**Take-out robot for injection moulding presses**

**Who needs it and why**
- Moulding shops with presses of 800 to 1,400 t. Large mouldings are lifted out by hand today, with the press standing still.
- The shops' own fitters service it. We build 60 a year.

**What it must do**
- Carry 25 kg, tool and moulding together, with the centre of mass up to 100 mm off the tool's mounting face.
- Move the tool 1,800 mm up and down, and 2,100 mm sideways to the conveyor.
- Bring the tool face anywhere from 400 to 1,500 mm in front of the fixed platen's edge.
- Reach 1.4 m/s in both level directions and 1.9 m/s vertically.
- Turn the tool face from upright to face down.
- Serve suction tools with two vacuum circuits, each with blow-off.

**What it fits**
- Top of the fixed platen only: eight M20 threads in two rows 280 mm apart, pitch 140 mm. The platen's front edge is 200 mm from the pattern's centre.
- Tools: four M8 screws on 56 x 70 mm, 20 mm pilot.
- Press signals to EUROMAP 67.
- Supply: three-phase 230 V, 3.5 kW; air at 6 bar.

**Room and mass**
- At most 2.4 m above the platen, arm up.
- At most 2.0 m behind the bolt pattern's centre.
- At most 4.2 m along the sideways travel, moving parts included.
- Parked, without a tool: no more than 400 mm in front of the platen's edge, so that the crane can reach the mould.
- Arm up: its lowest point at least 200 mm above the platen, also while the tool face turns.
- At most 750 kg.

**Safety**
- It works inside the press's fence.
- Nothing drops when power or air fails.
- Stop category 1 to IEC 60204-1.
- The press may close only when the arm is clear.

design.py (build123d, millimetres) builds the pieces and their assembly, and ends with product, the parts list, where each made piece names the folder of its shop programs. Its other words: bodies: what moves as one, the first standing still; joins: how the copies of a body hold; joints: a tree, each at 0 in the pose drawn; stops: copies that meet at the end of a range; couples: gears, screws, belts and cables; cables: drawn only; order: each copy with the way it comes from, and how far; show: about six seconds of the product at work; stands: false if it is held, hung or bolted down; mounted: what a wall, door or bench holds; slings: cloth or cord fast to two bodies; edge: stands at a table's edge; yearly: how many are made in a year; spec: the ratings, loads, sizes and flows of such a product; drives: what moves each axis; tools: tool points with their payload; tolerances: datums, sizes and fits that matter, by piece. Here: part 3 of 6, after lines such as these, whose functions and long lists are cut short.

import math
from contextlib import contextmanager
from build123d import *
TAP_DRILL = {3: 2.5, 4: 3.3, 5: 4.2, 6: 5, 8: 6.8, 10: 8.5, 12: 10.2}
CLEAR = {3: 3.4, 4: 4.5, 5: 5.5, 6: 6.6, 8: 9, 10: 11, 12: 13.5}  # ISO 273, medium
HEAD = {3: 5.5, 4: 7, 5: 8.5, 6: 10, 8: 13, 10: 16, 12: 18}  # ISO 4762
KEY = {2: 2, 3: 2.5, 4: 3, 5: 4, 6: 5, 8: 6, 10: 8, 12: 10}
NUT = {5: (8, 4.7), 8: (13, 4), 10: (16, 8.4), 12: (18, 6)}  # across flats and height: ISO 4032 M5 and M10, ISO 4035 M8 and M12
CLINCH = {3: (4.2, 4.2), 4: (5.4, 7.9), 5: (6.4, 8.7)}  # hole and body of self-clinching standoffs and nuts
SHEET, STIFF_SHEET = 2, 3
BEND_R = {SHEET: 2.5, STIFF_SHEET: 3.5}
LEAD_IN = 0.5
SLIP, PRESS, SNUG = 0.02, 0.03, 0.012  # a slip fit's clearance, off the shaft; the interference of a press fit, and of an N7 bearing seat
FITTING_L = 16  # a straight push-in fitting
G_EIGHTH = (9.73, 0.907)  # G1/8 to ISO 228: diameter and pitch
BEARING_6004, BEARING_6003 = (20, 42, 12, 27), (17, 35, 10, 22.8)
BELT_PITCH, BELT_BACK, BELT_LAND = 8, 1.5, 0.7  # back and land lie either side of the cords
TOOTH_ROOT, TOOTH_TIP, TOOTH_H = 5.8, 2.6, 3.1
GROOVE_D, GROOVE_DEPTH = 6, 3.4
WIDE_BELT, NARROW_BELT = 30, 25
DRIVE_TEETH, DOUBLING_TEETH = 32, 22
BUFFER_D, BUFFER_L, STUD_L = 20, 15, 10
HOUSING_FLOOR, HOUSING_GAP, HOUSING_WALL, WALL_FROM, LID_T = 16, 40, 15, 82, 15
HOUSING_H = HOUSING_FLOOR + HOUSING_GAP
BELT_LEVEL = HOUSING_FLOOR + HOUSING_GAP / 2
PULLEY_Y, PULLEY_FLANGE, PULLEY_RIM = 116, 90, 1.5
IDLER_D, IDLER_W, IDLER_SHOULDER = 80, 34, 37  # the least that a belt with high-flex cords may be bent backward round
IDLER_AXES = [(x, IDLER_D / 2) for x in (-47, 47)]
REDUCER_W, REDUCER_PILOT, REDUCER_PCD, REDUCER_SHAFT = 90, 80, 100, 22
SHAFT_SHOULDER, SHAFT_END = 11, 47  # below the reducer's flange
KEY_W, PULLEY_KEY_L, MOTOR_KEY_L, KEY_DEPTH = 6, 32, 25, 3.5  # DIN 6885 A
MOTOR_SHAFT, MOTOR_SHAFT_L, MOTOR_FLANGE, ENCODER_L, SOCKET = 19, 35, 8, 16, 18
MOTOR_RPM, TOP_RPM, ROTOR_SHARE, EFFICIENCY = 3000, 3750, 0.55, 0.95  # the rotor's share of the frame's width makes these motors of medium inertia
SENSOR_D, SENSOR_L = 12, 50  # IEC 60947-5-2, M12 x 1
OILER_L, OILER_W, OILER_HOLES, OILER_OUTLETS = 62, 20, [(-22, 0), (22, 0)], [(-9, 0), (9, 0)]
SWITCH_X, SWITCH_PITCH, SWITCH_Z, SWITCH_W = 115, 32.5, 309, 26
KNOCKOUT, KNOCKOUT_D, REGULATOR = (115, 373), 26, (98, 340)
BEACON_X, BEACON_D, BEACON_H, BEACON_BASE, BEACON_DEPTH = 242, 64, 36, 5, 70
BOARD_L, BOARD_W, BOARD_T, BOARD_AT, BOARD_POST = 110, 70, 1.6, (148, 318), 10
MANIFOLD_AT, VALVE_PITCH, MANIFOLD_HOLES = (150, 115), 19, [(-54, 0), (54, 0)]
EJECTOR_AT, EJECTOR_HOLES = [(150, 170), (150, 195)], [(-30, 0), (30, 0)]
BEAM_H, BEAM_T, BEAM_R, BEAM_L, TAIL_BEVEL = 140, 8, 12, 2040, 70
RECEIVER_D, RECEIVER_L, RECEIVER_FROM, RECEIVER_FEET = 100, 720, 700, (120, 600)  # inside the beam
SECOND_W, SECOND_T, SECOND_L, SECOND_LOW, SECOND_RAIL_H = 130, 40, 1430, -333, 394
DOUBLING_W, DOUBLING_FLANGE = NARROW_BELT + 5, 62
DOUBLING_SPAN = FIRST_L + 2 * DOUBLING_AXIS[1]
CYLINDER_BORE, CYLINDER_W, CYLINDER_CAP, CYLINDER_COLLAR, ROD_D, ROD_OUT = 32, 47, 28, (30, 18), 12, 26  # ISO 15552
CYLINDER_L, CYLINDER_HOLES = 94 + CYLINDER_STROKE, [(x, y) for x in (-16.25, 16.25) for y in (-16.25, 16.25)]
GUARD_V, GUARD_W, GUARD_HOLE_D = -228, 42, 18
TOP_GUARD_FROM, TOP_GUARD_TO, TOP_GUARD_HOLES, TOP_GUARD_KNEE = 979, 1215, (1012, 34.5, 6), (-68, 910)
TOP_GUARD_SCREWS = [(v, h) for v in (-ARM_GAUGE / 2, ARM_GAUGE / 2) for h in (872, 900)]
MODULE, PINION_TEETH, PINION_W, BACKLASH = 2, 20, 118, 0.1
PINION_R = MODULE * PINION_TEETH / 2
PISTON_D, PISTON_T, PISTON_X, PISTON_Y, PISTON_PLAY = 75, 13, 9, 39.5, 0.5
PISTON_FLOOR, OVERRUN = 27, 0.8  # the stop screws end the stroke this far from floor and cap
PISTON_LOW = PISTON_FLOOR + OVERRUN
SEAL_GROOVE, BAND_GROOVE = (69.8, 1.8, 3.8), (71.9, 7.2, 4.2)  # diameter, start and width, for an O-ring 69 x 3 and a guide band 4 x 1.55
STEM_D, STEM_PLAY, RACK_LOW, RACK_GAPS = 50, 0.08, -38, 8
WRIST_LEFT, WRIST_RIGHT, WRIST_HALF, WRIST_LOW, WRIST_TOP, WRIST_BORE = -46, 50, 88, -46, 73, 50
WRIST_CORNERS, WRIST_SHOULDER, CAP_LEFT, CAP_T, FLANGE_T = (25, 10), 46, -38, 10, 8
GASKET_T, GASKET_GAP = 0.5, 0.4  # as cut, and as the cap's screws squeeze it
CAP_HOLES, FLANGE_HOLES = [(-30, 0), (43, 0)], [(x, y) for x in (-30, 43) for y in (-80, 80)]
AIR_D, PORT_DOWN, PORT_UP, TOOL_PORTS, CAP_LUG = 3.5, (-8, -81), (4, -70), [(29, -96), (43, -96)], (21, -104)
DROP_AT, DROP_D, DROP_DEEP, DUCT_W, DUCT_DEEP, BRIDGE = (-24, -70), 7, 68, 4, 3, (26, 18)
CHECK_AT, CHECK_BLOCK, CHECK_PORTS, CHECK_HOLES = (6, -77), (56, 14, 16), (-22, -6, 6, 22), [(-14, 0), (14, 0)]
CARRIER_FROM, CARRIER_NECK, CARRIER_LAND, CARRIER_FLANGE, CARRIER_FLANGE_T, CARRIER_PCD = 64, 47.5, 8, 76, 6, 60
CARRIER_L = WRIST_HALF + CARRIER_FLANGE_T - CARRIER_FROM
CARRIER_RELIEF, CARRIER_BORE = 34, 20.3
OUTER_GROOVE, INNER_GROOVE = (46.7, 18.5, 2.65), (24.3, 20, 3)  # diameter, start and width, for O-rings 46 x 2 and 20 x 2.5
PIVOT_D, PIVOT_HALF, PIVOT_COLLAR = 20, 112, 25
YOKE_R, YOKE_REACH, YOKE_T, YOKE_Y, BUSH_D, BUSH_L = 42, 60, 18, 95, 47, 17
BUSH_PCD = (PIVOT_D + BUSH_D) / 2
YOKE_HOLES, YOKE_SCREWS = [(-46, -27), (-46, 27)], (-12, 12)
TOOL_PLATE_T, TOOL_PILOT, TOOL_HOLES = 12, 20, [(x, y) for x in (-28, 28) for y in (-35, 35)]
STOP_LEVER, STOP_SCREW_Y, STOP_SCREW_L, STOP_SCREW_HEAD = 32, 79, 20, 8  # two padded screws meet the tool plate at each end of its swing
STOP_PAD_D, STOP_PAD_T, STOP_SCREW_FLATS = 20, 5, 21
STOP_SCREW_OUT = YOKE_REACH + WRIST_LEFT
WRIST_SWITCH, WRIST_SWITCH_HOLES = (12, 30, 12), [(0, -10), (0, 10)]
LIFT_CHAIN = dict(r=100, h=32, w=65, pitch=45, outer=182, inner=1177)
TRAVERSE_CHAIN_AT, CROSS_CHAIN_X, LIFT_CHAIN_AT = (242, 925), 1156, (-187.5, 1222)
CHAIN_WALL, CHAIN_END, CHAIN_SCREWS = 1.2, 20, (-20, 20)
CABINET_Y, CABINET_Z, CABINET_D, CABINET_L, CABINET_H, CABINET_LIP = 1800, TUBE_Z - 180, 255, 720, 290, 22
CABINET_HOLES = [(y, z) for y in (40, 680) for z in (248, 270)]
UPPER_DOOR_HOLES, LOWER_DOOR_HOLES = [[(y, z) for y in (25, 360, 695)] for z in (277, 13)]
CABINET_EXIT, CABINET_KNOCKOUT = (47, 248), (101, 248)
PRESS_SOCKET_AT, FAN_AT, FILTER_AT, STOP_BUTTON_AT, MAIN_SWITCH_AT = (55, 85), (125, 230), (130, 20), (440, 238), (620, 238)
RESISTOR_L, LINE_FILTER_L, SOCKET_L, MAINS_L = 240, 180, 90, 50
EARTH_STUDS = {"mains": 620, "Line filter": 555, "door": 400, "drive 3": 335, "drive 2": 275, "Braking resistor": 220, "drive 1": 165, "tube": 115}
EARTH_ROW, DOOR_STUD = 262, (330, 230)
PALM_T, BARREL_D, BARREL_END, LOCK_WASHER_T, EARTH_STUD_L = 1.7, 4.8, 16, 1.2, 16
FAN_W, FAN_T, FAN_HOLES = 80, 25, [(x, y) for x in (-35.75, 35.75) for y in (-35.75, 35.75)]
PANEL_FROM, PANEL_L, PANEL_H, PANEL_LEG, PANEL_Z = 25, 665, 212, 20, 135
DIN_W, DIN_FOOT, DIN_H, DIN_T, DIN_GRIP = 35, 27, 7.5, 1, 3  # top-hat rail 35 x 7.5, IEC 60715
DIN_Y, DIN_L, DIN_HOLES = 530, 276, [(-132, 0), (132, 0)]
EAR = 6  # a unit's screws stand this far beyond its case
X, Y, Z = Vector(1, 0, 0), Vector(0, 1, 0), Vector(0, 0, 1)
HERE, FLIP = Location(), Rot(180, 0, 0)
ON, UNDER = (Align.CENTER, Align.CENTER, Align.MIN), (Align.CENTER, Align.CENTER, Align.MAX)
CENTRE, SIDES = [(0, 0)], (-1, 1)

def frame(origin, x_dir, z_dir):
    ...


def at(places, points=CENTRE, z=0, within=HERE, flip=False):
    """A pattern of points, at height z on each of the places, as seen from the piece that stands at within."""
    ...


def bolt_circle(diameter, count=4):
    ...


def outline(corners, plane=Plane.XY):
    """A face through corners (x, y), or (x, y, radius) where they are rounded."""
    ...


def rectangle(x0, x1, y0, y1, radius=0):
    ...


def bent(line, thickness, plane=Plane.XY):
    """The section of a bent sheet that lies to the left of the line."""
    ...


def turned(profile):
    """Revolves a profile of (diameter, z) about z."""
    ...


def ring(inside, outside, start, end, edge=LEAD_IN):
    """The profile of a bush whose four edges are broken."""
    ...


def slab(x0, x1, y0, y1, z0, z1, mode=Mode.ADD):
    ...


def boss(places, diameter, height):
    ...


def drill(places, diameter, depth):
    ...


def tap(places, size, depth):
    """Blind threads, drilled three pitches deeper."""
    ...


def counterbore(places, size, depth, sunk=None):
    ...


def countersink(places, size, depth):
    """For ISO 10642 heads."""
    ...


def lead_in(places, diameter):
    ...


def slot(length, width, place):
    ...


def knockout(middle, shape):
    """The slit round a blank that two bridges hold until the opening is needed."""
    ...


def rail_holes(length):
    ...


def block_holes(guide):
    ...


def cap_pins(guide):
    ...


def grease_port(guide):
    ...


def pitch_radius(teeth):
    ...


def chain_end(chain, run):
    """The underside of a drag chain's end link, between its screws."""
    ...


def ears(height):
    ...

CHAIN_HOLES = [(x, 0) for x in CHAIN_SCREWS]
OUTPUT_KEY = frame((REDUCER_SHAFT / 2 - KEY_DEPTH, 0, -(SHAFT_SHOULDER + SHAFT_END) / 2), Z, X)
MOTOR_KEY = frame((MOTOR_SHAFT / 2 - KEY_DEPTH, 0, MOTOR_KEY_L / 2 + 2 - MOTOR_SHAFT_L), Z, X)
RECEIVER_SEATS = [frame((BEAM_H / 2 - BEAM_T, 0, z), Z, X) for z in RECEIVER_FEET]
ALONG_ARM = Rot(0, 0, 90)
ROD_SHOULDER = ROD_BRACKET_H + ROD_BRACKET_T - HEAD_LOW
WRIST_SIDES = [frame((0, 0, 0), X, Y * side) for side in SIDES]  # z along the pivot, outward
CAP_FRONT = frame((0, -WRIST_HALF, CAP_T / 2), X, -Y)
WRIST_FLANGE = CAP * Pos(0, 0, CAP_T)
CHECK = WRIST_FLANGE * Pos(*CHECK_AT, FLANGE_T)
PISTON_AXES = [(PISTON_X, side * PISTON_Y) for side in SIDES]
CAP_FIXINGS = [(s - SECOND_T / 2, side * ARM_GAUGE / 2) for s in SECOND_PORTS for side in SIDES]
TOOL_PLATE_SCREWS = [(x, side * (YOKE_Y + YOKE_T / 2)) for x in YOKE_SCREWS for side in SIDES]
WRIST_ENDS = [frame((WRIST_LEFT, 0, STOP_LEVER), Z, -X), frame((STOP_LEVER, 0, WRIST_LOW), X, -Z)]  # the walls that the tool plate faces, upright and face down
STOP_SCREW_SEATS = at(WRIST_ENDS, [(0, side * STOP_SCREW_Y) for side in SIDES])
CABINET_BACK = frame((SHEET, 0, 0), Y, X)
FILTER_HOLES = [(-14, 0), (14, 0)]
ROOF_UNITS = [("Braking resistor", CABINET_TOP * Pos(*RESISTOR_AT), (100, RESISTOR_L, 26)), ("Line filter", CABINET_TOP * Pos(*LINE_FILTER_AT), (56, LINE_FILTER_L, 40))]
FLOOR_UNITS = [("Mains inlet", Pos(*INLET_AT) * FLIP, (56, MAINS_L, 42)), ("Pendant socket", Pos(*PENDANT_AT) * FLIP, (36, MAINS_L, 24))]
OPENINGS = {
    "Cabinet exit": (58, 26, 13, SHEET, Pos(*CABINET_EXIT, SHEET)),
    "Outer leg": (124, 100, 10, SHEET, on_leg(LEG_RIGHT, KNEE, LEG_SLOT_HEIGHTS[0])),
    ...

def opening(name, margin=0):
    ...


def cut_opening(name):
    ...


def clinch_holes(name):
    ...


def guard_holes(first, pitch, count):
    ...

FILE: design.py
def make_top_guard():
    t, bend = STIFF_SHEET, BEND_R[STIFF_SHEET] + STIFF_SHEET
    top, elbow, knee = Vector(GUARD_V + bend, TOP_GUARD_TO), Vector(GUARD_V + bend, TOP_GUARD_FROM + bend), Vector(TOP_GUARD_KNEE)
    rear, low, half = LIFT_CHAIN_AT[0] + LIFT_CHAIN["w"] / 2 + 5, TOP_GUARD_SCREWS[0][1] - 14, SECOND_W / 2
    web = [tuple(top)[:2], tuple(elbow)[:2], tuple(knee)[:2], (knee.X, low, 5), (half, low, 5), (half, low + 56, 5), (-40, low + 120, 20), (rear, low + 190, 20), (rear, top.Y, 5)]
    with BuildPart() as part:
        extrude(outline(web), t)
        for start, end, short in ((top, elbow, 0), (elbow, knee, 14)):  # two flanges shield the chain and its hoses
            way = (end - start).normalized()
            extrude(bent([(0, 0), (bend, 0), (bend, GUARD_W)], t, Plane(start, way.cross(Z), -way)), short - (end - start).length)
        nose = [(TOP_GUARD_TO, 16), (TOP_GUARD_TO - 22, GUARD_W), (TOP_GUARD_TO, GUARD_W)]
        extrude(outline(nose, Plane.YZ.offset(GUARD_V)), t, mode=Mode.SUBTRACT)
        drill(guard_holes(*TOP_GUARD_HOLES), GUARD_HOLE_D, t)
        drill(at(HERE, TOP_GUARD_SCREWS, t), CLEAR[6], t)
        clinch_holes("Top guard")
    return part.part


# ================================================================ wrist
def make_wrist_body():
    side = [(WRIST_LEFT, WRIST_LOW, WRIST_CORNERS[0]), (WRIST_RIGHT, WRIST_LOW, WRIST_CORNERS[1]), (WRIST_RIGHT, WRIST_TOP), (CAP_LEFT, WRIST_TOP), (WRIST_LEFT, WRIST_SHOULDER)]
    with BuildPart() as part:
        extrude(outline(side, Plane.XZ), WRIST_HALF, both=True)
        drill(at(HERE, PISTON_AXES, WRIST_TOP), PISTON_D, WRIST_TOP - PISTON_FLOOR)
        lead_in(at(HERE, PISTON_AXES, WRIST_TOP), PISTON_D)
        drill(at(HERE, PISTON_AXES, PISTON_FLOOR), STEM_D, PISTON_FLOOR - RACK_LOW + 2)
        drill(at(WRIST_SIDES[0], z=WRIST_HALF), WRIST_BORE, 2 * WRIST_HALF)
        lead_in(at(WRIST_SIDES, z=WRIST_HALF), WRIST_BORE)
        drill(at(HERE, [DROP_AT], WRIST_TOP), DROP_D, DROP_DEEP)  # air to the pistons' undersides
        tap(at(HERE, CAP_HOLES + FLANGE_HOLES, WRIST_TOP), 6, 15)
        tap(at(WRIST_SIDES, bolt_circle(CARRIER_PCD), WRIST_HALF), 5, 10)
        tap(STOP_SCREW_SEATS, 8, 16)
        tap(at(WRIST_ENDS, WRIST_SWITCH_HOLES), 3, 7)
    return part.part


def make_wrist_gasket():
    with BuildPart() as part:
        slab(CAP_LEFT, WRIST_RIGHT, -WRIST_HALF, WRIST_HALF, 0, GASKET_T)
        drill(at(HERE, PISTON_AXES, GASKET_T), PISTON_D + 1, GASKET_T)
        drill(at(HERE, [DROP_AT], GASKET_T), DUCT_W + 1, GASKET_T)
        drill(at(HERE, CAP_HOLES + FLANGE_HOLES, GASKET_T), CLEAR[6], GASKET_T)
    return part.part


def make_wrist_cap():
    lug_x, lug_y = CAP_LUG
    duct = Vector(DROP_AT) - Vector(PORT_DOWN)
    with BuildPart() as part:
        extrude(outline([(CAP_LEFT, -WRIST_HALF), (lug_x, -WRIST_HALF, 7), (lug_x, lug_y, 4), (WRIST_RIGHT, lug_y, 4), (WRIST_RIGHT, WRIST_HALF), (CAP_LEFT, WRIST_HALF)]), CAP_T)
        counterbore(at(HERE, CAP_HOLES, CAP_T), 6, CAP_T)
        drill(at(HERE, FLANGE_HOLES, CAP_T), CLEAR[6], CAP_T)
        drill(at(HERE, TOOL_PORTS, CAP_T), 5, CAP_T)  # M5 ports pass the vacuum on to the tool
        extrude(slot(*BRIDGE, Pos(PISTON_X, 0) * Rot(0, 0, 90)), DUCT_DEEP, mode=Mode.SUBTRACT)  # joins the two cylinders' tops
        extrude(slot(duct.length + DUCT_W, DUCT_W, frame(Vector(PORT_DOWN) + duct / 2, duct, Z)), DUCT_DEEP, mode=Mode.SUBTRACT)
        for x, y in (PORT_DOWN, PORT_UP):
            drill(at(CAP_FRONT, [(x, 0)]), 5, 4.5)
            drill(at(CAP_FRONT, [(x, 0)]), TAP_DRILL[5], WRIST_HALF + y + 4)
            drill(at(HERE, [(x, y)], flip=True), AIR_D, CAP_T / 2)
    return part.part


def make_wrist_flange():
    """It stays on the second stage; the wrist comes off it by four screws from above."""
    with BuildPart() as part:
        slab(CAP_LEFT, WRIST_RIGHT, -WRIST_HALF, WRIST_HALF, 0, FLANGE_T)
        countersink(at(HERE, CAP_FIXINGS, flip=True), 6, FLANGE_T)
        drill(at(HERE, FLANGE_HOLES, FLANGE_T), CLEAR[6], FLANGE_T)
        drill(at(CHECK, CHECK_HOLES, within=WRIST_FLANGE), 3, FLANGE_T)
    return part.part


def rack_gaps():
    """A tooth of the pinion points at the rack when the tool face is upright."""
    return [(1 - k) * math.pi * MODULE for k in range(RACK_GAPS)]


def make_wrist_piston():
    """Its stem runs in a bore of its own and carries the rack; a band guides its head. z counts from the pivot."""
    head, stem, top = PISTON_D - PISTON_PLAY, STEM_D - STEM_PLAY, PISTON_LOW + PISTON_T
    slope, half, pitch_line = math.tan(math.radians(20)), (math.pi * MODULE / 2 + BACKLASH) / 2, PINION_R - PISTON_X
    tip, root = pitch_line - MODULE, pitch_line + 1.25 * MODULE
    grooves = [corner for d, start, width in (SEAL_GROOVE, BAND_GROOVE) for z in [PISTON_LOW + start] for corner in ((head, z), (d, z), (d, z + width), (head, z + width))]
    with BuildPart() as part:
        turned([(0, RACK_LOW), (stem - 2 * LEAD_IN, RACK_LOW), (stem, RACK_LOW + LEAD_IN), (stem, PISTON_LOW), (head - 2 * LEAD_IN, PISTON_LOW), (head, PISTON_LOW + LEAD_IN),
                *grooves, (head, top - LEAD_IN), (head - 2 * LEAD_IN, top), (0, top)])
        slab(-STEM_D, tip, -STEM_D, STEM_D, RACK_LOW, PISTON_LOW, Mode.SUBTRACT)
        slab(tip, root, -STEM_D, STEM_D, rack_gaps()[0], PISTON_LOW, Mode.SUBTRACT)  # room for the tooth cutter
        wide, narrow = half + MODULE * slope, half - 1.25 * MODULE * slope
        gaps = [outline([(tip, z - wide), (root, z - narrow), (root, z + narrow), (tip, z + wide)], Plane.XZ) for z in rack_gaps()]
        extrude(gaps, STEM_D, both=True, mode=Mode.SUBTRACT)
    return part.part


def pinion_section():
    """Involute teeth of 20 degrees, the first along x."""
    base, root, tip = PINION_R * math.cos(math.radians(20)), PINION_R - 1.25 * MODULE, PINION_R + MODULE

    def half_angle(r):
        involute = [math.tan(a) - a for a in (math.radians(20), math.acos(min(base / r, 1)))]
        return (math.pi * MODULE / 2 - BACKLASH) / (2 * PINION_R) + involute[0] - involute[1]

    def point(r, angle):
        return Vector(r * math.cos(angle), r * math.sin(angle))

    radii, step, edges = [base + (tip - base) * (k / 4) ** 1.5 for k in range(5)], 2 * math.pi / PINION_TEETH, []
    for middle in [k * step for k in range(PINION_TEETH)]:
        for side in SIDES:
            edges.append(Edge.make_spline([point(r, middle + side * half_angle(r)) for r in radii]))
            edges.append(Edge.make_line(*[point(r, middle + side * half_angle(base)) for r in (root, base)]))
        edges.append(Edge.make_three_point_arc(*[point(tip, middle + k * half_angle(tip)) for k in (-1, 0, 1)]))
        edges.append(Edge.make_three_point_arc(*[point(root, middle + a) for a in (half_angle(base), step / 2, step - half_angle(base))]))
    return Face(Wire.combine(edges)[0])


def make_pinion_shaft():
    half = [(0, PIVOT_HALF), (PIVOT_D - 2 * LEAD_IN, PIVOT_HALF), (PIVOT_D, PIVOT_HALF - LEAD_IN), (PIVOT_D, CARRIER_FROM), (PIVOT_COLLAR, CARRIER_FROM)]
    with BuildPart() as part:
        turned(half + [(d, -z) for d, z in half[::-1]])
        extrude(pinion_section(), PINION_W / 2, both=True)
    return part.part


def make_bearing_carrier():
    """Its neck is thinner than the body's bore, so that air passes to the piston's underside."""
    _, seat, deep, _ = BEARING_6004
    spigot, flange = WRIST_BORE - 2 * SLIP, CARRIER_L - CARRIER_FLANGE_T
    (outer, outer_z, outer_w), (inner, inner_z, inner_w) = OUTER_GROOVE, INNER_GROOVE
    with BuildPart() as part:
        turned([(seat + 2 * LEAD_IN, 0), (CARRIER_NECK, 0), (CARRIER_NECK, flange - CARRIER_LAND - 1.2), (spigot, flange - CARRIER_LAND), (spigot, outer_z),
                (outer, outer_z), (outer, outer_z + outer_w), (spigot, outer_z + outer_w), (spigot, flange), (CARRIER_FLANGE, flange),
                (CARRIER_FLANGE, CARRIER_L), (CARRIER_BORE, CARRIER_L), (CARRIER_BORE, inner_z + inner_w), (inner, inner_z + inner_w), (inner, inner_z),
                (CARRIER_BORE, inner_z), (CARRIER_BORE, deep + 2.5), (CARRIER_BORE + 2, deep + 1.5), (CARRIER_RELIEF, deep + 1.5), (CARRIER_RELIEF, deep), (seat - SNUG, deep), (seat - SNUG, LEAD_IN)])
        countersink(at(HERE, bolt_circle(CARRIER_PCD), CARRIER_L), 5, CARRIER_FLANGE_T)
    return part.part


def make_wrist_yoke():
    with BuildPart() as part:
        extrude(outline([(-YOKE_REACH, -YOKE_R), (YOKE_R, -YOKE_R, YOKE_R), (YOKE_R, YOKE_R, YOKE_R), (-YOKE_REACH, YOKE_R)]), YOKE_T)
        drill(at(HERE, z=YOKE_T), BUSH_D, YOKE_T)
        lead_in(at(HERE, z=YOKE_T), BUSH_D)
        drill(at(HERE, YOKE_HOLES, YOKE_T), 5, YOKE_T)
        tap(at(frame((-YOKE_REACH, 0, YOKE_T / 2), Y, -X), [(y, 0) for y in YOKE_SCREWS]), 6, 14)
    return part.part


def make_tool_plate():
    half = YOKE_Y + YOKE_T
    with BuildPart() as part:
        extrude(outline(rectangle(-YOKE_R, YOKE_R, -half, half, 2)), TOOL_PLATE_T)
        counterbore(at(HERE, TOOL_PLATE_SCREWS, TOOL_PLATE_T), 6, TOOL_PLATE_T)
        drill(at(HERE, TOOL_HOLES, TOOL_PLATE_T), 8, TOOL_PLATE_T)
        drill(at(HERE, z=TOOL_PLATE_T), TOOL_PILOT, TOOL_PLATE_T)
        lead_in(at(HERE, z=TOOL_PLATE_T), TOOL_PILOT)
    return part.part


# ================================================================ switch cabinet
def make_cabinet_shell():
    line = [(CABINET_D, CABINET_H - CABINET_LIP), (CABINET_D, CABINET_H), (0, CABINET_H), (0, 0)]
    with BuildPart() as part:
        extrude(bent(line, SHEET, Plane.XZ.offset(-SHEET)), 2 * SHEET - CABINET_L)
        drill(at(CABINET_BACK, CABINET_HOLES), CLEAR[8], SHEET)
        drill(at(CABINET_BACK, [(y, EARTH_ROW) for y in EARTH_STUDS.values()]), 5, SHEET)
        clinch_holes("Cabinet shell")
        drill([place for _, place, _ in ROOF_UNITS], 20, SHEET)
    return part.part


def make_cabinet_floor():
    with BuildPart() as part:
        extrude(bent([(SHEET, 0), (CABINET_D, 0), (CABINET_D, CABINET_LIP)], SHEET, Plane.XZ.offset(-SHEET)), 2 * SHEET - CABINET_L)
        clinch_holes("Cabinet floor")
        drill([place for _, place, _ in FLOOR_UNITS], 20, SHEET)
    return part.part


def cabinet_end():
    return outline([(0, 0)] + [(*corner, BEND_R[SHEET] + SHEET) for corner in ((CABINET_D, 0), (CABINET_D, CABINET_H), (0, CABINET_H))])


def make_cabinet_front():
    with BuildPart() as part:
        extrude(cabinet_end(), SHEET)
        cut_opening("Cabinet exit")
        extrude(knockout(CABINET_KNOCKOUT, Face(Wire.make_circle(KNOCKOUT_D / 2))), SHEET, mode=Mode.SUBTRACT)
        for x in (-6, 6):  # for the cables' tie
            extrude(slot(8, 3, Pos(CABINET_EXIT[0] + x, CABINET_EXIT[1] + 23) * ALONG_ARM), SHEET, mode=Mode.SUBTRACT)
        extrude(slot(SOCKET_L - 20, 30, Pos(*PRESS_SOCKET_AT) * ALONG_ARM), SHEET, mode=Mode.SUBTRACT)
        clinch_holes("Cabinet front")
    return part.part


def make_cabinet_rear():
    with BuildPart() as part:
        extrude(cabinet_end(), SHEET)
        for y in range(-30, 31, 10):  # the fan's grille
            extrude(slot(2 * math.sqrt(38 ** 2 - y ** 2), 6, Pos(FAN_AT[0], FAN_AT[1] + y)), SHEET, mode=Mode.SUBTRACT)
        drill(at(Pos(*FAN_AT), FAN_HOLES, SHEET), CLEAR[4], SHEET)
        clinch_holes("Cabinet rear")
    return part.part


def make_cabinet_door():
    with BuildPart() as part:
        extrude(outline(rectangle(0, CABINET_L, 4, CABINET_H - 4, 4)), SHEET)
        with BuildSketch():  # air inlets
            with Locations((130, 80)):
                with GridLocations(70, 14, 3, 6):
                    SlotOverall(60, 5)
        extrude(amount=SHEET, mode=Mode.SUBTRACT)
        drill(at(HERE, UPPER_DOOR_HOLES + LOWER_DOOR_HOLES, SHEET), CLEAR[4], SHEET)
        drill(at(HERE, [DOOR_STUD], SHEET), 5, SHEET)
        drill(at(HERE, [STOP_BUTTON_AT, MAIN_SWITCH_AT], SHEET), 22.3, SHEET)  # IEC 60947-5-1
    return part.part


def make_mounting_panel():
    half = PANEL_H / 2
    with BuildPart() as part:
        line = [(half, -PANEL_LEG), (half, 0), (-half, 0), (-half, -PANEL_LEG)]
        extrude(bent(line, STIFF_SHEET, Plane.YZ.offset(PANEL_FROM)), PANEL_L)
        clinch_holes("Mounting panel")
    return part.part


# ================================================================ bought: fasteners, bearings and seals
def hexagon(across, z, height, mode=Mode.ADD):
    with BuildSketch(Plane.XY.offset(z)) as sketch:
        RegularPolygon(across / 2, 6, major_radius=False)
    extrude(sketch.sketch, height, mode=mode)


def make_cap_screw(size, length):
    with BuildPart() as part:
        turned([(0, -length), (size, -length), (size, 0), (HEAD[size], 0), (HEAD[size], size), (0, size)])
        hexagon(KEY[size], size, -0.55 * size, Mode.SUBTRACT)
    return part.part


def make_button_screw(size, length):
    head, high = 1.9 * size if size < 6 else 1.75 * size, 0.55 * size
    with BuildPart() as part:
        turned([(0, -length), (size, -length), (size, 0), (head, 0), (head, 0.15 * high), (0.8 * head, 0.65 * high), (0.45 * head, high), (0, high)])
        hexagon(KEY[size - 1], high, -0.6 * high, Mode.SUBTRACT)
    return part.part


def make_countersunk_screw(size, length):
    with BuildPart() as part:
        turned([(0, -length), (size, -length), (size, -0.62 * size), (2.24 * size, 0), (0, 0)])
        hexagon(0.6 * size, 0, -0.4 * size, Mode.SUBTRACT)
    return part.part


def make_nut(size):
    with BuildPart() as part:
        hexagon(NUT[size][0], 0, NUT[size][1])
        drill(at(HERE, z=NUT[size][1]), size, NUT[size][1])
    return part.part


def make_post(length):
    with BuildPart() as part:
        hexagon(10, 0, length)
        boss(at(HERE, flip=True), 6, STUD_L)
        drill(at(HERE, z=length), 6, STUD_L + 2)
    return part.part


def make_clinch_nut(size):
    shank, body = CLINCH[size]
    with BuildPart() as part:
        turned([(size, -0.9), (shank, -0.9), (shank, 0), (body, 0), (body, 2), (size, 2)])
    return part.part


def make_board_standoff():
    with BuildPart() as part:
        turned([(3, 0), (CLINCH[3][1], 0), (CLINCH[3][1], SHEET + BOARD_POST), (3, SHEET + BOARD_POST)])
    return part.part


def make_earth_stud():
    with BuildPart() as part:
        turned([(0, 0), (5, 0), (5, EARTH_STUD_L - 0.6), (3.8, EARTH_STUD_L), (0, EARTH_STUD_L)])
    return part.part


def make_lock_washer():
    """DIN 127 B, pressed flat."""
    with BuildPart() as part:
        turned([(5.1, 0), (9.2, 0), (9.2, LOCK_WASHER_T), (5.1, LOCK_WASHER_T)])
        slab(0, 5, -0.15, 0.15, 0, LOCK_WASHER_T, Mode.SUBTRACT)
    return part.part


EARTH_LUG_MOUTH = frame((BARREL_END, 0, BARREL_D / 2), Y, X)


def make_earth_lug():
    with BuildPart() as part:
        Cylinder(4.25, PALM_T, align=ON)
        slab(0, BARREL_END - 6, -2, 2, 0, PALM_T)
        boss(at(EARTH_LUG_MOUTH, flip=True), BARREL_D, 9)
        drill([EARTH_LUG_MOUTH], 3.1, 7)
        drill(at(HERE, z=PALM_T), 5.3, PALM_T)
    return part.part


def make_dowel(d, length):
    with BuildPart() as part:
        turned([(0, 0), (0.8 * d, 0), (d, 0.1 * d), (d, length - 0.1 * d), (0.8 * d, length), (0, length)])
    return part.part


def make_parallel_key(length):
    with BuildPart() as part:
        extrude(slot(length, KEY_W, HERE), KEY_W)
    return part.part


def make_bearing_inner(bearing):
    bore, _, width, race = bearing
    with BuildPart() as part:
        turned([(bore, 0), (race, 0), (race, width), (bore, width)])
    return part.part


def make_bearing_outer(bearing):
    """With its balls and seals."""
    _, outside, width, race = bearing
    seal = outside - (outside - race) / 3
    with BuildPart() as part:
        turned([(race + 0.1, 0.3), (seal, 0.3), (seal, 0), (outside, 0), (outside, width), (seal, width), (seal, width - 0.3), (race + 0.1, width - 0.3)])
    return part.part


def make_o_ring(bore, cord):
    with BuildPart() as part:
        Torus((bore + cord) / 2, cord / 2)
    return part.part


def make_guide_band():
    """Cut from strip, and sprung into its groove."""
    d, _, width = BAND_GROOVE
    with BuildPart() as part:
        turned([(d, 0.1), (PISTON_D, 0.1), (PISTON_D, width - 0.1), (d, width - 0.1)])
        slab(0, PISTON_D, -1, 1, 0, width, Mode.SUBTRACT)
    return part.part


def make_stop_screw():
    """z = 0 is the face of its urethane pad."""
    with BuildPart() as part:
        turned([(0, 0), (STOP_PAD_D, 0), (STOP_PAD_D, -STOP_PAD_T), (8, -STOP_PAD_T), (8, -STOP_SCREW_HEAD - STOP_SCREW_L), (0, -STOP_SCREW_HEAD - STOP_SCREW_L)])
        hexagon(STOP_SCREW_FLATS, -STOP_SCREW_HEAD, STOP_SCREW_HEAD - STOP_PAD_T)
        hexagon(NUT[8][0], -STOP_SCREW_OUT, NUT[8][1])
    return part.part


def make_edge_strip(name):
    """A rubber channel, cut to length and pushed onto the edge of an opening."""
    lip, thickness = 1.2, OPENINGS[name][3]
    with BuildPart() as part:
        extrude(opening(name), -thickness)
        extrude([Pos(0, 0, z) * opening(name, 3) for z in (0, -thickness - lip)], lip)
        extrude(Pos(0, 0, lip) * opening(name, -1.5), -thickness - 2 * lip, mode=Mode.SUBTRACT)
    return part.part


def make_buffer():
    with BuildPart() as part:
        turned([(0, -STUD_L), (6, -STUD_L), (6, 0), (BUFFER_D, 0), (BUFFER_D, BUFFER_L - 2), (BUFFER_D - 4, BUFFER_L), (0, BUFFER_L)])
    return part.part


def make_locking_bush():
    with BuildPart() as part:
        turned(ring(PIVOT_D - 2 * PRESS, BUSH_D + 2 * PRESS, 0, BUSH_L))
        drill(at(HERE, bolt_circle(BUSH_PCD, 8), BUSH_L), 6, BUSH_L)
    return part.part


# ================================================================ bought: guides, belts and drag chains
def rail_section(guide, play=0):
    w, waist, h = guide["w"] / 2 + play, guide["waist"] / 2 + play, guide["h"]
    half = [(w, 0), (w, 0.45 * h), (waist, 0.58 * h), (waist, 0.68 * h), (w, 0.8 * h), (w, 0.95 * h + play), (w - 0.05 * h, h + play)]
    return outline(half + [(-y, z) for y, z in half[::-1]], Plane.YZ)


def make_rail(guide, length):
    with BuildPart() as part:
        extrude(rail_section(guide), length / 2, both=True)
        bevels = [[(end * length / 2, guide["h"] - 1), (end * length / 2, guide["h"]), (end * (length / 2 - 2), guide["h"])] for end in SIDES]  # lead the wipers on
        extrude([outline(bevel, Plane.XZ) for bevel in bevels], guide["w"], both=True, mode=Mode.SUBTRACT)
        drill(at(HERE, rail_holes(length), guide["h"]), guide["hole"], guide["h"])
        drill(at(HERE, rail_holes(length), guide["h"]), guide["head"], guide["sink"])
    return part.part


def make_guide_block(guide):
    steel, top = guide["steel"] / 2, guide["top"]
    with BuildPart() as part:
        slab(-steel, steel, -guide["body"] / 2, guide["body"] / 2, guide["gap"], top)
        slab(-steel, steel, -guide["wide"] / 2, guide["wide"] / 2, top - guide["flange"], top)
        extrude(rail_section(guide, 0.08), steel, both=True, mode=Mode.SUBTRACT)
        drill(at(HERE, block_holes(guide), top), guide["thread"], guide["deep"])
        drill([turn * pin for turn in (HERE, Rot(0, 0, 180)) for pin in cap_pins(guide)], 4, 4)
    return part.part


def make_block_cap(guide):
    half = guide["body"] / 2 - 0.5
    with BuildPart() as part:
        slab(guide["steel"] / 2, guide["long"] / 2, -half, half, guide["gap"], guide["top"] - 1.5)
        extrude(rail_section(guide, 0.15), guide["long"], mode=Mode.SUBTRACT)
        boss(at(cap_pins(guide), flip=True), 4 + PRESS, 3.5)
        drill([grease_port(guide)], 6, 7)
    return part.part


def belt_sides(path, start, end, first_tooth, smooth=None):
    """Corners of a belt's toothed side and back. path(s) gives a point on the cords and the way that the teeth point."""
    def corner(s, depth):
        point, way = path(s)
        return tuple(point + way * depth)[:2]

    tooth = [(-TOOTH_ROOT / 2, 0), (-TOOTH_TIP / 2, TOOTH_H), (TOOTH_TIP / 2, TOOTH_H), (TOOTH_ROOT / 2, 0)]
    middles = [first_tooth + k * BELT_PITCH for k in range(int((end - first_tooth - TOOTH_ROOT / 2) // BELT_PITCH) + 1)]
    teeth = [corner(middle + s, BELT_LAND + depth) for middle in middles for s, depth in tooth]
    return [corner(start, BELT_LAND), *teeth, corner(end, BELT_LAND)], [corner(s, -BELT_BACK) for s in smooth or (start, end)]

def make_belt_run(length, width):
    """An open belt along x, its back on y = 0."""
    teeth, back = belt_sides(lambda s: (Vector(s, -BELT_BACK), -Y), 0, length, BELT_PITCH / 2)
    with BuildPart() as part:
        extrude(outline(teeth + back[::-1], Plane.XY.offset(-width / 2)), width, clean=False)
    return part.part


def make_belt_bight(width):
    """The part of an open belt that passes round both idlers and the drive pulley."""
    big, small = pitch_radius(DRIVE_TEETH), IDLER_D / 2 + BELT_BACK
    pulley, idler = Vector(0, PULLEY_Y), Vector(IDLER_AXES[1])
    between = idler - pulley
    wrap = math.atan2(between.X, between.Y) - math.acos((big + small) / between.length)  # from the crown to the straight
    straight = math.sqrt(between.length ** 2 - (big + small) ** 2)
    end = big * wrap + straight + small * (wrap - math.radians(35))

    def path(s):
        run = abs(s) - big * wrap
        angle = wrap + min(run, 0) / big - max(run - straight, 0) / small
        out = Vector(math.sin(angle), math.cos(angle))
        point = idler - out * small if run > straight else pulley + out * big + out.cross(Z) * max(run, 0)
        return Vector(math.copysign(point.X, s), point.Y), Vector(-math.copysign(1, s) * out.X, -out.Y)

    first = -((end - TOOTH_ROOT / 2) // BELT_PITCH) * BELT_PITCH
    teeth, back = belt_sides(path, -end, end, first, [end * k / 70 for k in range(-70, 71)])
    with BuildPart() as part:
        extrude(outline(teeth + back[::-1], Plane.XY.offset(-width / 2)), width, clean=False)
    return part.part


def make_doubling_belt():
    """It runs round pulleys at the origin and at x = DOUBLING_SPAN."""
    r = pitch_radius(DOUBLING_TEETH)
    half = DOUBLING_SPAN + math.pi * r

    def path(s):
        run = s % half
        angle = max(run - DOUBLING_SPAN, 0) / r
        out = Vector(math.sin(angle), -math.cos(angle))
        point = Vector(min(run, DOUBLING_SPAN), 0) + out * r
        return (point, -out) if s % (2 * half) < half else (Vector(DOUBLING_SPAN, 0) - point, out)

    teeth, _ = belt_sides(path, 0, 2 * half - BELT_PITCH / 2, 0)
    with BuildPart() as part:
        back = slot(DOUBLING_SPAN + 2 * (r + BELT_BACK), 2 * (r + BELT_BACK), Pos(DOUBLING_SPAN / 2, 0))
        extrude(Plane.XY.offset(-NARROW_BELT / 2) * Face(back.wire(), [Wire.make_polygon(teeth[1:-1])]), NARROW_BELT, clean=False)
    return part.part


def toothed_rim(teeth, flange, width, middle):
    land = pitch_radius(teeth) - BELT_LAND - 0.02
    with BuildSketch(Plane.XY.offset(middle)) as sketch:
        Circle(land)
        with PolarLocations(land - GROOVE_DEPTH + GROOVE_D / 2, teeth):
            Circle(GROOVE_D / 2 + 0.1, mode=Mode.SUBTRACT)
    extrude(sketch.sketch, width / 2 - PULLEY_RIM, both=True)
    boss([Pos(0, 0, middle - width / 2), Pos(0, 0, middle + width / 2 - PULLEY_RIM)], flange, PULLEY_RIM)


def make_drive_pulley():
    """z = 0 is the reducer's flange."""
    middle, width = BELT_LEVEL - HOUSING_H - LID_T, WIDE_BELT + 5
    with BuildPart() as part:
        toothed_rim(DRIVE_TEETH, PULLEY_FLANGE, width, middle)
        boss(at(HERE, z=-SHAFT_SHOULDER, flip=True), 44, -SHAFT_SHOULDER - middle)
        drill(at(HERE, z=middle - width / 2, flip=True), 40, width / 2 - middle - SHAFT_END - LEAD_IN)
        drill(at(HERE), REDUCER_SHAFT, 60)
        slab(0, REDUCER_SHAFT / 2 + 2.8, -KEY_W / 2, KEY_W / 2, -60, 0, Mode.SUBTRACT)
    return part.part


def make_doubling_pulley():
    with BuildPart() as part:
        toothed_rim(DOUBLING_TEETH, DOUBLING_FLANGE, DOUBLING_W, 0)
        drill(at(HERE, z=DOUBLING_W / 2), 31, DOUBLING_W)
        drill(at(HERE, z=DOUBLING_W / 2) + at(HERE, z=-DOUBLING_W / 2, flip=True), BEARING_6003[1] - SNUG, BEARING_6003[2])
    return part.part


def make_drag_chain(chain):
    """It bends about the origin toward +x."""
    r, h, w, pitch = (chain[key] for key in ("r", "h", "w", "pitch"))
    arc = math.pi * r / 2

    def pin(s):
        angle = max(-arc, min(arc, s)) / r
        return Vector(r * math.cos(angle) - max(abs(s) - arc, 0), r * math.sin(angle))

    def band(inner, outer):
        rim = [(-chain["outer"], -r - outer), (r + outer, -r - outer, r + outer), (r + outer, r + outer, r + outer), (-chain["inner"], r + outer)]
        return rim + [(-chain["inner"], r + inner), (r + inner, r + inner, r + inner), (r + inner, -r - inner, r + inner), (-chain["outer"], -r - inner)]

    steps = range(-int((arc + chain["outer"] - 30) // pitch), int((arc + chain["inner"] - 30) // pitch))
    links = [(k, (pin(k * pitch) + pin((k + 1) * pitch)) / 2, pin((k + 1) * pitch) - pin(k * pitch)) for k in steps]
    with BuildSketch() as plates:
        with Locations(*[frame(middle, way, Z) for k, middle, way in links if k % 2]):
            SlotCenterToCenter(pitch, h - 1)
            with Locations((-pitch / 2, 0), (pitch / 2, 0)):
                RegularPolygon(h / 5, 8, mode=Mode.SUBTRACT)
    with BuildSketch() as bars:
        with Locations(*[frame(pin((k + 0.5) * pitch), way, Z) for k, _, way in links]):
            with Locations((0, h / 2 - 1.4), (0, 1.4 - h / 2)):
                Rectangle(0.42 * pitch, CHAIN_WALL)
    side = w / 2 - 1.5
    with BuildPart() as wall:
        extrude(outline(band(-h / 2, h / 2), Plane.XY.offset(side)), -CHAIN_WALL)
        extrude([outline(band(edge, edge + CHAIN_WALL), Plane.XY.offset(side)) for edge in (-h / 2, h / 2 - CHAIN_WALL)], -h / 5)
        extrude(Plane.XY.offset(side) * plates.sketch, 1.5)
    with BuildPart() as ends:
        with Locations(chain_end(chain, "outer"), chain_end(chain, "inner")):
            Box(2 * side, 2 * CHAIN_END, CHAIN_WALL, align=ON)
        drill(at([chain_end(chain, "outer"), chain_end(chain, "inner")], CHAIN_HOLES, CHAIN_WALL), CLEAR[5], CHAIN_WALL)
    crossbars = extrude(Plane.XY.offset(CHAIN_WALL / 2 - side) * bars.sketch, 2 * side - CHAIN_WALL, clean=False)
    with BuildPart() as grip:  # ribs in the middle of each outer crossbar, and a frame round each of its two catches
        with Locations(*[(x, 0.5 - h / 2, 0) for x in (-6, -2, 2, 6)]):
            Box(2, 1, 0.25 * w)
        with Locations(*[(0, 0.5 - h / 2, end * 0.3 * w) for end in SIDES]):
            Box(16, 1, 9)
            Box(12, 1, 5, mode=Mode.SUBTRACT)
    grips = [frame(pin((k + 0.5) * pitch), way, Z) * solid for k, _, way in links if chain.get("ribbed") for solid in grip.solids()]
    with BuildPart() as part:
        add([wall.part, wall.part.mirror(Plane.XY), ends.part, crossbars, *grips], clean=False)
    return part.part


# ================================================================ bought: motors, reducers and the balance cylinder
def square(width, corner):
    half = width / 2
    return [(x * half - dx * x * corner, y * half - dy * y * corner) for x, y, order in ((-1, -1, 1), (1, -1, -1), (1, 1, 1), (-1, 1, -1))
            for dx, dy in ((0, 1), (1, 0))[::order]]


def make_reducer_case(motor):
    length = motor["reducer"]
    with BuildPart() as part:
        extrude(outline(square(REDUCER_W, 4)), length - 14)
        extrude(outline(square(motor["w"], 3), Plane.XY.offset(length - 14)), 14)
        boss(at(HERE, flip=True), REDUCER_PILOT - SLIP, 5)
        revolve(outline([(0, -5), (15.05, -5), (15.05, 3.9), (30.05, 3.9), (30.05, length - 36.1), (15.05, length - 36.1), (15.05, length - 20),
                         (17.05, length - 20), (17.05, length - 9.9), (15.05, length - 9.9), (15.05, length - 4), (motor["pilot"] / 2, length - 4),
                         (motor["pilot"] / 2, length), (0, length)], Plane.XZ), Axis.Z, mode=Mode.SUBTRACT)
        drill(at(HERE, bolt_circle(REDUCER_PCD), flip=True), 6, 14)
        drill(at(HERE, bolt_circle(motor["pcd"]), length), motor["screw"], 14)
    return part.part


def make_reducer_output(motor):
    top = motor["reducer"] - 36.2
    with BuildPart() as part:
        turned([(0, -SHAFT_END), (REDUCER_SHAFT - 1, -SHAFT_END), (REDUCER_SHAFT, LEAD_IN - SHAFT_END), (REDUCER_SHAFT, -SHAFT_SHOULDER),
                (30, -SHAFT_SHOULDER), (30, 4), (60, 4), (60, top), (0, top)])
        extrude(slot(PULLEY_KEY_L, KEY_W, OUTPUT_KEY), KEY_W, mode=Mode.SUBTRACT)
        drill(at(HERE, z=-SHAFT_END, flip=True), 8, 19)
    return part.part


def make_reducer_input(motor):
    """The sun gear's keyed hub."""
    top = motor["reducer"] - 5
    with BuildPart() as part:
        turned([(0, top - 31), (30, top - 31), (30, top - 14.9), (34, top - 14.9), (34, top - 5), (30, top - 5), (30, top), (0, top)])
        drill(at(HERE, z=top), MOTOR_SHAFT, MOTOR_SHAFT_L - 4)
        slab(0, MOTOR_SHAFT / 2 + 2.8, -KEY_W / 2, KEY_W / 2, top + 4 - MOTOR_SHAFT_L, top, Mode.SUBTRACT)
    return part.part


def motor_sockets(motor):
    """The mouths of the power and encoder plugs; the leads leave toward -x."""
    return [frame((-SOCKET / 2, motor["w"] / 2 + SOCKET / 2, z), Y, -X) for z in (24, motor["l"] - ENCODER_L - 12)]


def make_motor_case(motor):
    """z = 0 is its flange; stator, bearings, encoder and any brake lie inside."""
    w, length, rotor = motor["w"], motor["l"], ROTOR_SHARE * motor["w"] / 2
    with BuildPart() as part:
        extrude(outline(square(w, 3)), length - ENCODER_L)
        extrude(outline(square(w - 18, 8), Plane.XY.offset(length - ENCODER_L)), ENCODER_L)
        with Locations(*at(HERE, [(x * w / 2, y * w / 2) for x in SIDES for y in SIDES], MOTOR_FLANGE)):
            Box(0.36 * w, 0.36 * w, length, align=ON, mode=Mode.SUBTRACT)
        boss(at(HERE, flip=True), motor["pilot"] - SLIP, 3)
        boss(at(HERE, bolt_circle(w - 20), length), 6, 1.5)  # the encoder cover's screws
        for z in (MOTOR_FLANGE + 6, length - ENCODER_L - 26):  # the seams of the end shields
            extrude(Plane.XY.offset(z) * (Face.make_rect(w + 2, w + 2) - Face.make_rect(w - 1.6, w - 1.6)), 1, mode=Mode.SUBTRACT)
        with Locations(*motor_sockets(motor)):
            Box(SOCKET, SOCKET, SOCKET, align=UNDER)
        revolve(outline([(0, -3), (MOTOR_SHAFT / 2 + 0.05, -3), (MOTOR_SHAFT / 2 + 0.05, 19.9), (rotor + 0.3, 19.9), (rotor + 0.3, length - 39.9),
                         (0, length - 39.9)], Plane.XZ), Axis.Z, mode=Mode.SUBTRACT)
        drill(at(HERE, bolt_circle(motor["pcd"]), MOTOR_FLANGE), CLEAR[motor["screw"]], MOTOR_FLANGE)
    return part.part


def make_motor_rotor(motor):
    rotor = ROTOR_SHARE * motor["w"]
    with BuildPart() as part:
        turned([(0, -MOTOR_SHAFT_L), (MOTOR_SHAFT, -MOTOR_SHAFT_L), (MOTOR_SHAFT, 20), (rotor, 20), (rotor, motor["l"] - 40), (0, motor["l"] - 40)])
        extrude(slot(MOTOR_KEY_L, KEY_W, MOTOR_KEY), KEY_W, mode=Mode.SUBTRACT)
    return part.part


CYLINDER_PORTS = [frame((0, -CYLINDER_W / 2, z), X, -Y) for z in (CYLINDER_CAP / 2, CYLINDER_L - CYLINDER_CAP / 2)]


def make_cylinder_barrel():
    """z = 0 is the face of its rod end."""
    half = CYLINDER_W / 2
    with BuildPart() as part:
        extrude([outline(rectangle(-half, half, -half, half, 3), Plane.XY.offset(z)) for z in (0, CYLINDER_L - CYLINDER_CAP)], CYLINDER_CAP)
        extrude(outline(rectangle(-half, half, -half, half, half - 3), Plane.XY.offset(CYLINDER_CAP)), CYLINDER_L - 2 * CYLINDER_CAP)
        boss(at(HERE, flip=True), *CYLINDER_COLLAR)
        drill(at(HERE, z=CYLINDER_L - CYLINDER_CAP), CYLINDER_BORE, CYLINDER_L - 2 * CYLINDER_CAP)
        drill(at(HERE, z=CYLINDER_CAP), ROD_D + 0.1, CYLINDER_CAP + CYLINDER_COLLAR[1])
        drill(at(HERE, CYLINDER_HOLES, flip=True), 6, 16)
        drill(CYLINDER_PORTS, G_EIGHTH[0], 8)
    return part.part


RECEIVER_PORTS = [frame((x, 0, -FITTING_L), X, -Z) for x in (-12, 12)]


def make_receiver():
    """With its two fittings, and a safety valve and drain at its far end."""
    r, dish = RECEIVER_D / 2, 22
    with BuildPart() as part:
        revolve(outline([(0, 0), (r, 0, dish), (r, RECEIVER_L, dish), (0, RECEIVER_L)], Plane.XZ), Axis.Z)
        boss(at(RECEIVER_SEATS, flip=True), 20, BEAM_H / 2 - BEAM_T - r + 5)
        revolve(outline([(0, 1.5), (r - 1.5, 1.5, dish - 1.5), (r - 1.5, RECEIVER_L - 1.5, dish - 1.5), (0, RECEIVER_L - 1.5)], Plane.XZ), Axis.Z, mode=Mode.SUBTRACT)
        boss(at(RECEIVER_PORTS, flip=True), 14, FITTING_L)
        drill(RECEIVER_PORTS, 5.5, FITTING_L + 2)
        boss([Pos(0, 0, RECEIVER_L)], 14, 30)
        drill(RECEIVER_SEATS, 6, 10)
    return part.part


def make_cylinder_rod():
    piston, thread = CYLINDER_L - CYLINDER_CAP + ROD_OUT + ROD_SHOULDER, ROD_SHOULDER - 22
    with BuildPart() as part:
        turned([(0, thread), (10, thread), (10, ROD_SHOULDER), (ROD_D, ROD_SHOULDER), (ROD_D, piston - 38), (CYLINDER_BORE - 0.1, piston - 38),
                (CYLINDER_BORE - 0.1, piston), (0, piston)])
    return part.part


# ================================================================ bought: pneumatics, sensors and switchgear
SMALL_ELBOW = dict(thread=5, stud=4, across=8, body=10.4, tube=6, bore=2.5, mouth=frame((0, 20, 11), X, Y))
LARGE_ELBOW = dict(thread=G_EIGHTH[0], stud=6, across=13, body=14, tube=8, bore=5.5, mouth=frame((0, 23, 14), X, Y))


def make_elbow(elbow):
    mouth, body = elbow["mouth"], elbow["body"]
    _, reach, height = mouth.position
    with BuildPart() as part:
        boss(at(HERE, flip=True), elbow["thread"], elbow["stud"])
        hexagon(elbow["across"], 0, 4)
        boss([Pos(0, 0, 4)], body - 1.4, height + body / 2 - 3.7)
        boss(at(mouth, flip=True), body, reach - 2)
        drill([mouth], elbow["tube"], 14)
        drill([mouth], elbow["bore"], reach + 1)
        drill(at(HERE, z=height), elbow["bore"] - 0.1, height + elbow["stud"])
    return part.part


def make_straight_fitting():
    with BuildPart() as part:
        boss(at(HERE, flip=True), 5, 4)
        hexagon(10, 0, 6)
        boss([Pos(0, 0, 6)], 9.6, FITTING_L - 6)
        drill(at(HERE, z=FITTING_L), 6, 13)
        drill(at(HERE, z=FITTING_L), 2.5, FITTING_L + 4)
    return part.part


def make_silencer():
    with BuildPart() as part:
        boss(at(HERE, flip=True), G_EIGHTH[0], 6)
        hexagon(13, 0, 4)
        turned([(0, 4), (11, 4), (8, 17), (0, 17)])
    return part.part


def make_grease_elbow():
    with BuildPart() as part:
        Box(9, 9, 12, align=ON)
        boss(at(HERE, flip=True), 6, 5)
        boss([frame((0, 0, 7.5), Y, X)], 8, 18)
    return part.part


# Grease nipple M6, DIN 71412 C
GREASE_NIPPLE_D = 6  # thread, major diameter
GREASE_NIPPLE_DEEP = 5.5  # length of the thread
GREASE_NIPPLE_AF = 9  # hexagon, across flats
GREASE_NIPPLE_BODY = 12.5  # height of the hexagon
GREASE_NIPPLE_ANGLE = 90  # the head's lean from the thread's axis
GREASE_NIPPLE_Z = 8.0  # height at which the head's axis leaves the thread's
GREASE_NIPPLE_OUT = 4.5  # along the head's axis to its foot
GREASE_NIPPLE_HEAD = 6.5  # diameter of the head's bead, which the coupler grips


def make_grease_nipple_nipple():
    lean = math.radians(GREASE_NIPPLE_ANGLE)
    along = (math.sin(lean), 0, math.cos(lean))
    with BuildPart() as nipple:
        Cylinder(GREASE_NIPPLE_D / 2, GREASE_NIPPLE_DEEP, align=(Align.CENTER, Align.CENTER, Align.MAX))
        chamfer(nipple.edges().group_by(Axis.Z)[0], 0.6)
        with BuildSketch():
            RegularPolygon(GREASE_NIPPLE_AF / 2, 6, major_radius=False, rotation=30)  # a flat faces +x
        extrude(amount=GREASE_NIPPLE_BODY)
        with BuildSketch(Plane(origin=(0, 0, GREASE_NIPPLE_Z), x_dir=(along[2], 0, -along[0]), z_dir=(0, -1, 0))):  # half the head
            f = GREASE_NIPPLE_OUT
            Polygon((0, 0), (3, 0), (3, f), (2.45, f + 1.4), (2.45, f + 2.8), (GREASE_NIPPLE_HEAD / 2, f + 3.8), (GREASE_NIPPLE_HEAD / 2, f + 4.9), (1.6, f + 7.5), (0, f + 7.5), align=None)
        revolve(axis=Axis((0, 0, GREASE_NIPPLE_Z), along))
        with Locations(Plane(origin=(0, 0, GREASE_NIPPLE_Z), x_dir=(along[2], 0, -along[0]), z_dir=along).offset(GREASE_NIPPLE_OUT + 7.5)):
            Cylinder(1, 1, mode=Mode.SUBTRACT)
            with Locations((0, 0, -0.9)):
                Sphere(0.9)  # the ball that closes it
        with Locations((0, 0, -GREASE_NIPPLE_DEEP)):
            Cylinder(1.25, GREASE_NIPPLE_DEEP + GREASE_NIPPLE_Z, align=(Align.CENTER, Align.CENTER, Align.MIN), mode=Mode.SUBTRACT)
    return nipple.part


OILER_TOP = frame((0, OILER_W / 2, 7), X, Y)


def make_oiler():
    with BuildPart() as part:
        Box(OILER_L, OILER_W, 14, align=ON)
        boss(at(OILER_TOP, OILER_OUTLETS), 7, 10)
        turned([(0, 14), (8, 14), (8, 17), (5, 18), (6.5, 21), (3, 24), (0, 24)])  # its nipple
        drill(at(HERE, OILER_HOLES, 14), CLEAR[4], 14)
    return part.part


def make_proximity_switch():
    with BuildPart() as part:
        turned([(0, 0), (SENSOR_D, 0), (SENSOR_D, SENSOR_L - 10), (10, SENSOR_L - 10), (10, SENSOR_L), (0, SENSOR_L)])
    return part.part


def make_wrist_switch():
    """It looks along z."""
    with BuildPart() as part:
        Box(WRIST_SWITCH[0], WRIST_SWITCH[1], 5, align=ON)
        Box(WRIST_SWITCH[0], WRIST_SWITCH[0], WRIST_SWITCH[2], align=ON)
        drill(at(HERE, WRIST_SWITCH_HOLES, 5), CLEAR[3], 5)
    return part.part


def make_check_block():
    """The valve's two lines go into its inner ports; each outer port lets air back only while the other line is under pressure."""
    with BuildPart() as part:
        Box(*CHECK_BLOCK, align=ON)
        boss(at(HERE, [(x, 0) for x in CHECK_PORTS], CHECK_BLOCK[2]), 9.6, 6)
        drill(at(HERE, CHECK_HOLES, CHECK_BLOCK[2]), CLEAR[3], CHECK_BLOCK[2])
    return part.part


def make_vacuum_switch():
    """Its barbs snap behind the panel."""
    half = SWITCH_W / 2
    with BuildPart() as part:
        extrude(outline(rectangle(-half - 2, half + 2, -half - 2, half + 2, 2)), 16)
        Box(SWITCH_W, SWITCH_W, 24, align=UNDER)
        extrude([outline([(side * half, -SHEET), (side * (half + 0.7), -SHEET), (side * half, -SHEET - 6)], Plane.YZ) for side in SIDES], 5, both=True)
        slab(-half + 1, half - 1, -4, half - 1, 15, 16, Mode.SUBTRACT)
        boss(at(HERE, [(x, -9) for x in (-8, 0, 8)], 16), 4, 1)
    return part.part


def make_switch_display():
    half = SWITCH_W / 2 - 1
    with BuildPart() as part:
        slab(-half, half, -4, half, 15, 16)
    return part.part


def make_regulator():
    with BuildPart() as part:
        Box(24, 24, 40, align=UNDER)
        turned([(0, 0), (SENSOR_D, 0), (SENSOR_D, 10), (10, 10), (10, 24), (0, 24)])
    return part.part


def make_beacon():
    with BuildPart() as part:
        revolve(outline([(0, BEACON_BASE), (BEACON_D / 2 - 0.5, BEACON_BASE), (BEACON_D / 2 - 4, BEACON_H, 7), (0, BEACON_H)], Plane.XZ), Axis.Z)
    return part.part


def make_beacon_base():
    with BuildPart() as part:
        Cylinder(BEACON_D / 2, BEACON_BASE, align=ON)
        boss(at(HERE, flip=True), SENSOR_D, 12)
    return part.part


def make_valve_manifold():
    with BuildPart() as part:
        Box(120, 60, 20, align=ON)
        for k in range(-2, 3):
            slab(k * VALVE_PITCH - 9, k * VALVE_PITCH + 9, -32, 28, 20, 47)
        for k in range(-2, 2):  # coils; the last station only taps the supply
            slab(k * VALVE_PITCH - 8, k * VALVE_PITCH + 8, -62, -32, 22, 50)
        boss(at(HERE, [(k * VALVE_PITCH, y) for k in range(-2, 3) for y in (-10, 10)], 47), 11, 12)
        drill(at(HERE, MANIFOLD_HOLES, 20), CLEAR[4], 20)
    return part.part


def make_ejector():
    with BuildPart() as part:
        Box(72, 18, 10, align=ON)
        Box(48, 18, 26, align=ON)
        boss(at(HERE, [(-14, 0), (0, 0), (14, 0)], 26), 11, 12)  # supply, blow-off and vacuum
        drill(at(HERE, EJECTOR_HOLES, 10), CLEAR[4], 10)
    return part.part


def make_filter_regulator():
    with BuildPart() as part:
        slab(-22, 22, -50, 10, 0, STIFF_SHEET)
        slab(-25, 25, -62, -22, STIFF_SHEET, 53)
        boss([frame((0, -62, 28), X, -Y)], 40, 85)
        boss([frame((0, -22, 34), X, Y)], 30, 12)
        boss([Pos(0, -42, 53)], 38, 18)
        drill(at(HERE, FILTER_HOLES, STIFF_SHEET), CLEAR[4], STIFF_SHEET)
    return part.part


def switchgear_case(width, height, depth):
    """It stands on z = 0, with three rows of terminals on its face."""
    Box(width, height, depth - 4, align=ON)
    with Locations(*[(0, k * height / 3, depth - 4) for k in (-1, 0, 1)]):
        Box(0.7 * width, height / 4, 4, align=ON)


def mounting_ears(width, height):
    Box(min(width, 30), height + 4 * EAR, STIFF_SHEET, align=ON)
    drill(at(HERE, ears(height), STIFF_SHEET), CLEAR[4], STIFF_SHEET)


def make_cased_unit(width, height, depth):
    with BuildPart() as part:
        switchgear_case(width, height, depth)
        mounting_ears(width, height)
    return part.part


def make_rail_unit(width, height, depth):
    """Two lips in its back snap behind the edges of the top-hat rail."""
    with BuildPart() as part:
        switchgear_case(width, height, depth)
        slab(-width, width, -DIN_W / 2, DIN_W / 2, 0, DIN_GRIP, Mode.SUBTRACT)
        lips = [[(side * DIN_W / 2, 0), (side * DIN_W / 2, DIN_GRIP - DIN_T), (side * (DIN_W / 2 - 0.7), DIN_GRIP - DIN_T)] for side in SIDES]
        extrude([outline(lip, Plane.YZ) for lip in lips], 8, both=True)
    return part.part


def make_din_rail():
    half = [(DIN_FOOT / 2, 0), (DIN_FOOT / 2, DIN_H - DIN_T), (DIN_W / 2, DIN_H - DIN_T), (DIN_W / 2, DIN_H), (DIN_FOOT / 2 - DIN_T, DIN_H), (DIN_FOOT / 2 - DIN_T, DIN_T)]
    with BuildPart() as part:
        extrude(outline(half + [(-y, z) for y, z in half[::-1]], Plane.YZ), DIN_L / 2, both=True)
        drill(at(HERE, DIN_HOLES, DIN_T), CLEAR[4], DIN_T)
    return part.part


def make_braking_resistor(width, height, depth):
    """The element stands on feet, clear of the roof, under a slotted guard."""
    with BuildPart() as part:
        Box(width, height, depth, align=ON)
        slab(1 - width / 2, width / 2 - 1, 1 - height / 2, height / 2 - 1, 1, depth - 1, Mode.SUBTRACT)
        with Locations(*[(0, y, 0) for y in range(-100, 101, 20)]):
            with Locations((0, 0, depth)):
                Box(width - 24, 5, 4, mode=Mode.SUBTRACT)
            with Locations((0, 0, 6)):
                Box(width + 2, 12, 4, mode=Mode.SUBTRACT)
        slab(-30, 30, 20 - height / 2, height / 2 - 20, 9, depth - 6)
        boss(at(HERE, [(0, y) for y in (-90, 0, 90)]), 24, 9)
        mounting_ears(width, height)
    return part.part


def make_fan():
    with BuildPart() as part:
        extrude(outline(rectangle(-FAN_W / 2, FAN_W / 2, -FAN_W / 2, FAN_W / 2, 4)), FAN_T)
        drill(at(HERE, z=FAN_T), FAN_W - 4, FAN_T)
        boss([Pos(0, 0, 2)], 32, FAN_T - 4)
        with Locations((0, 0, FAN_T / 2)):
            with PolarLocations(FAN_W / 3, 7):
                Box(FAN_W / 3 - 2, 16, 1.2, rotation=(40, 0, 0))
        drill(at(HERE, FAN_HOLES, FAN_T), 4, FAN_T)
    return part.part


def make_stop_button():
    with BuildPart() as part:
        turned([(0, -40), (20, -40), (20, -12), (22, -12), (22, 0), (29, 0), (29, 10), (18, 10), (18, 16), (40, 16), (40, 24), (30, 30), (0, 31)])
    return part.part


def make_main_switch():
    """z = 0 is the door's inner face."""
    with BuildPart() as part:
        Box(45, 45, 45, align=UNDER)
        turned([(0, 0), (22, 0), (22, 10), (8, 10), (8, 22), (0, 22)])
    return part.part
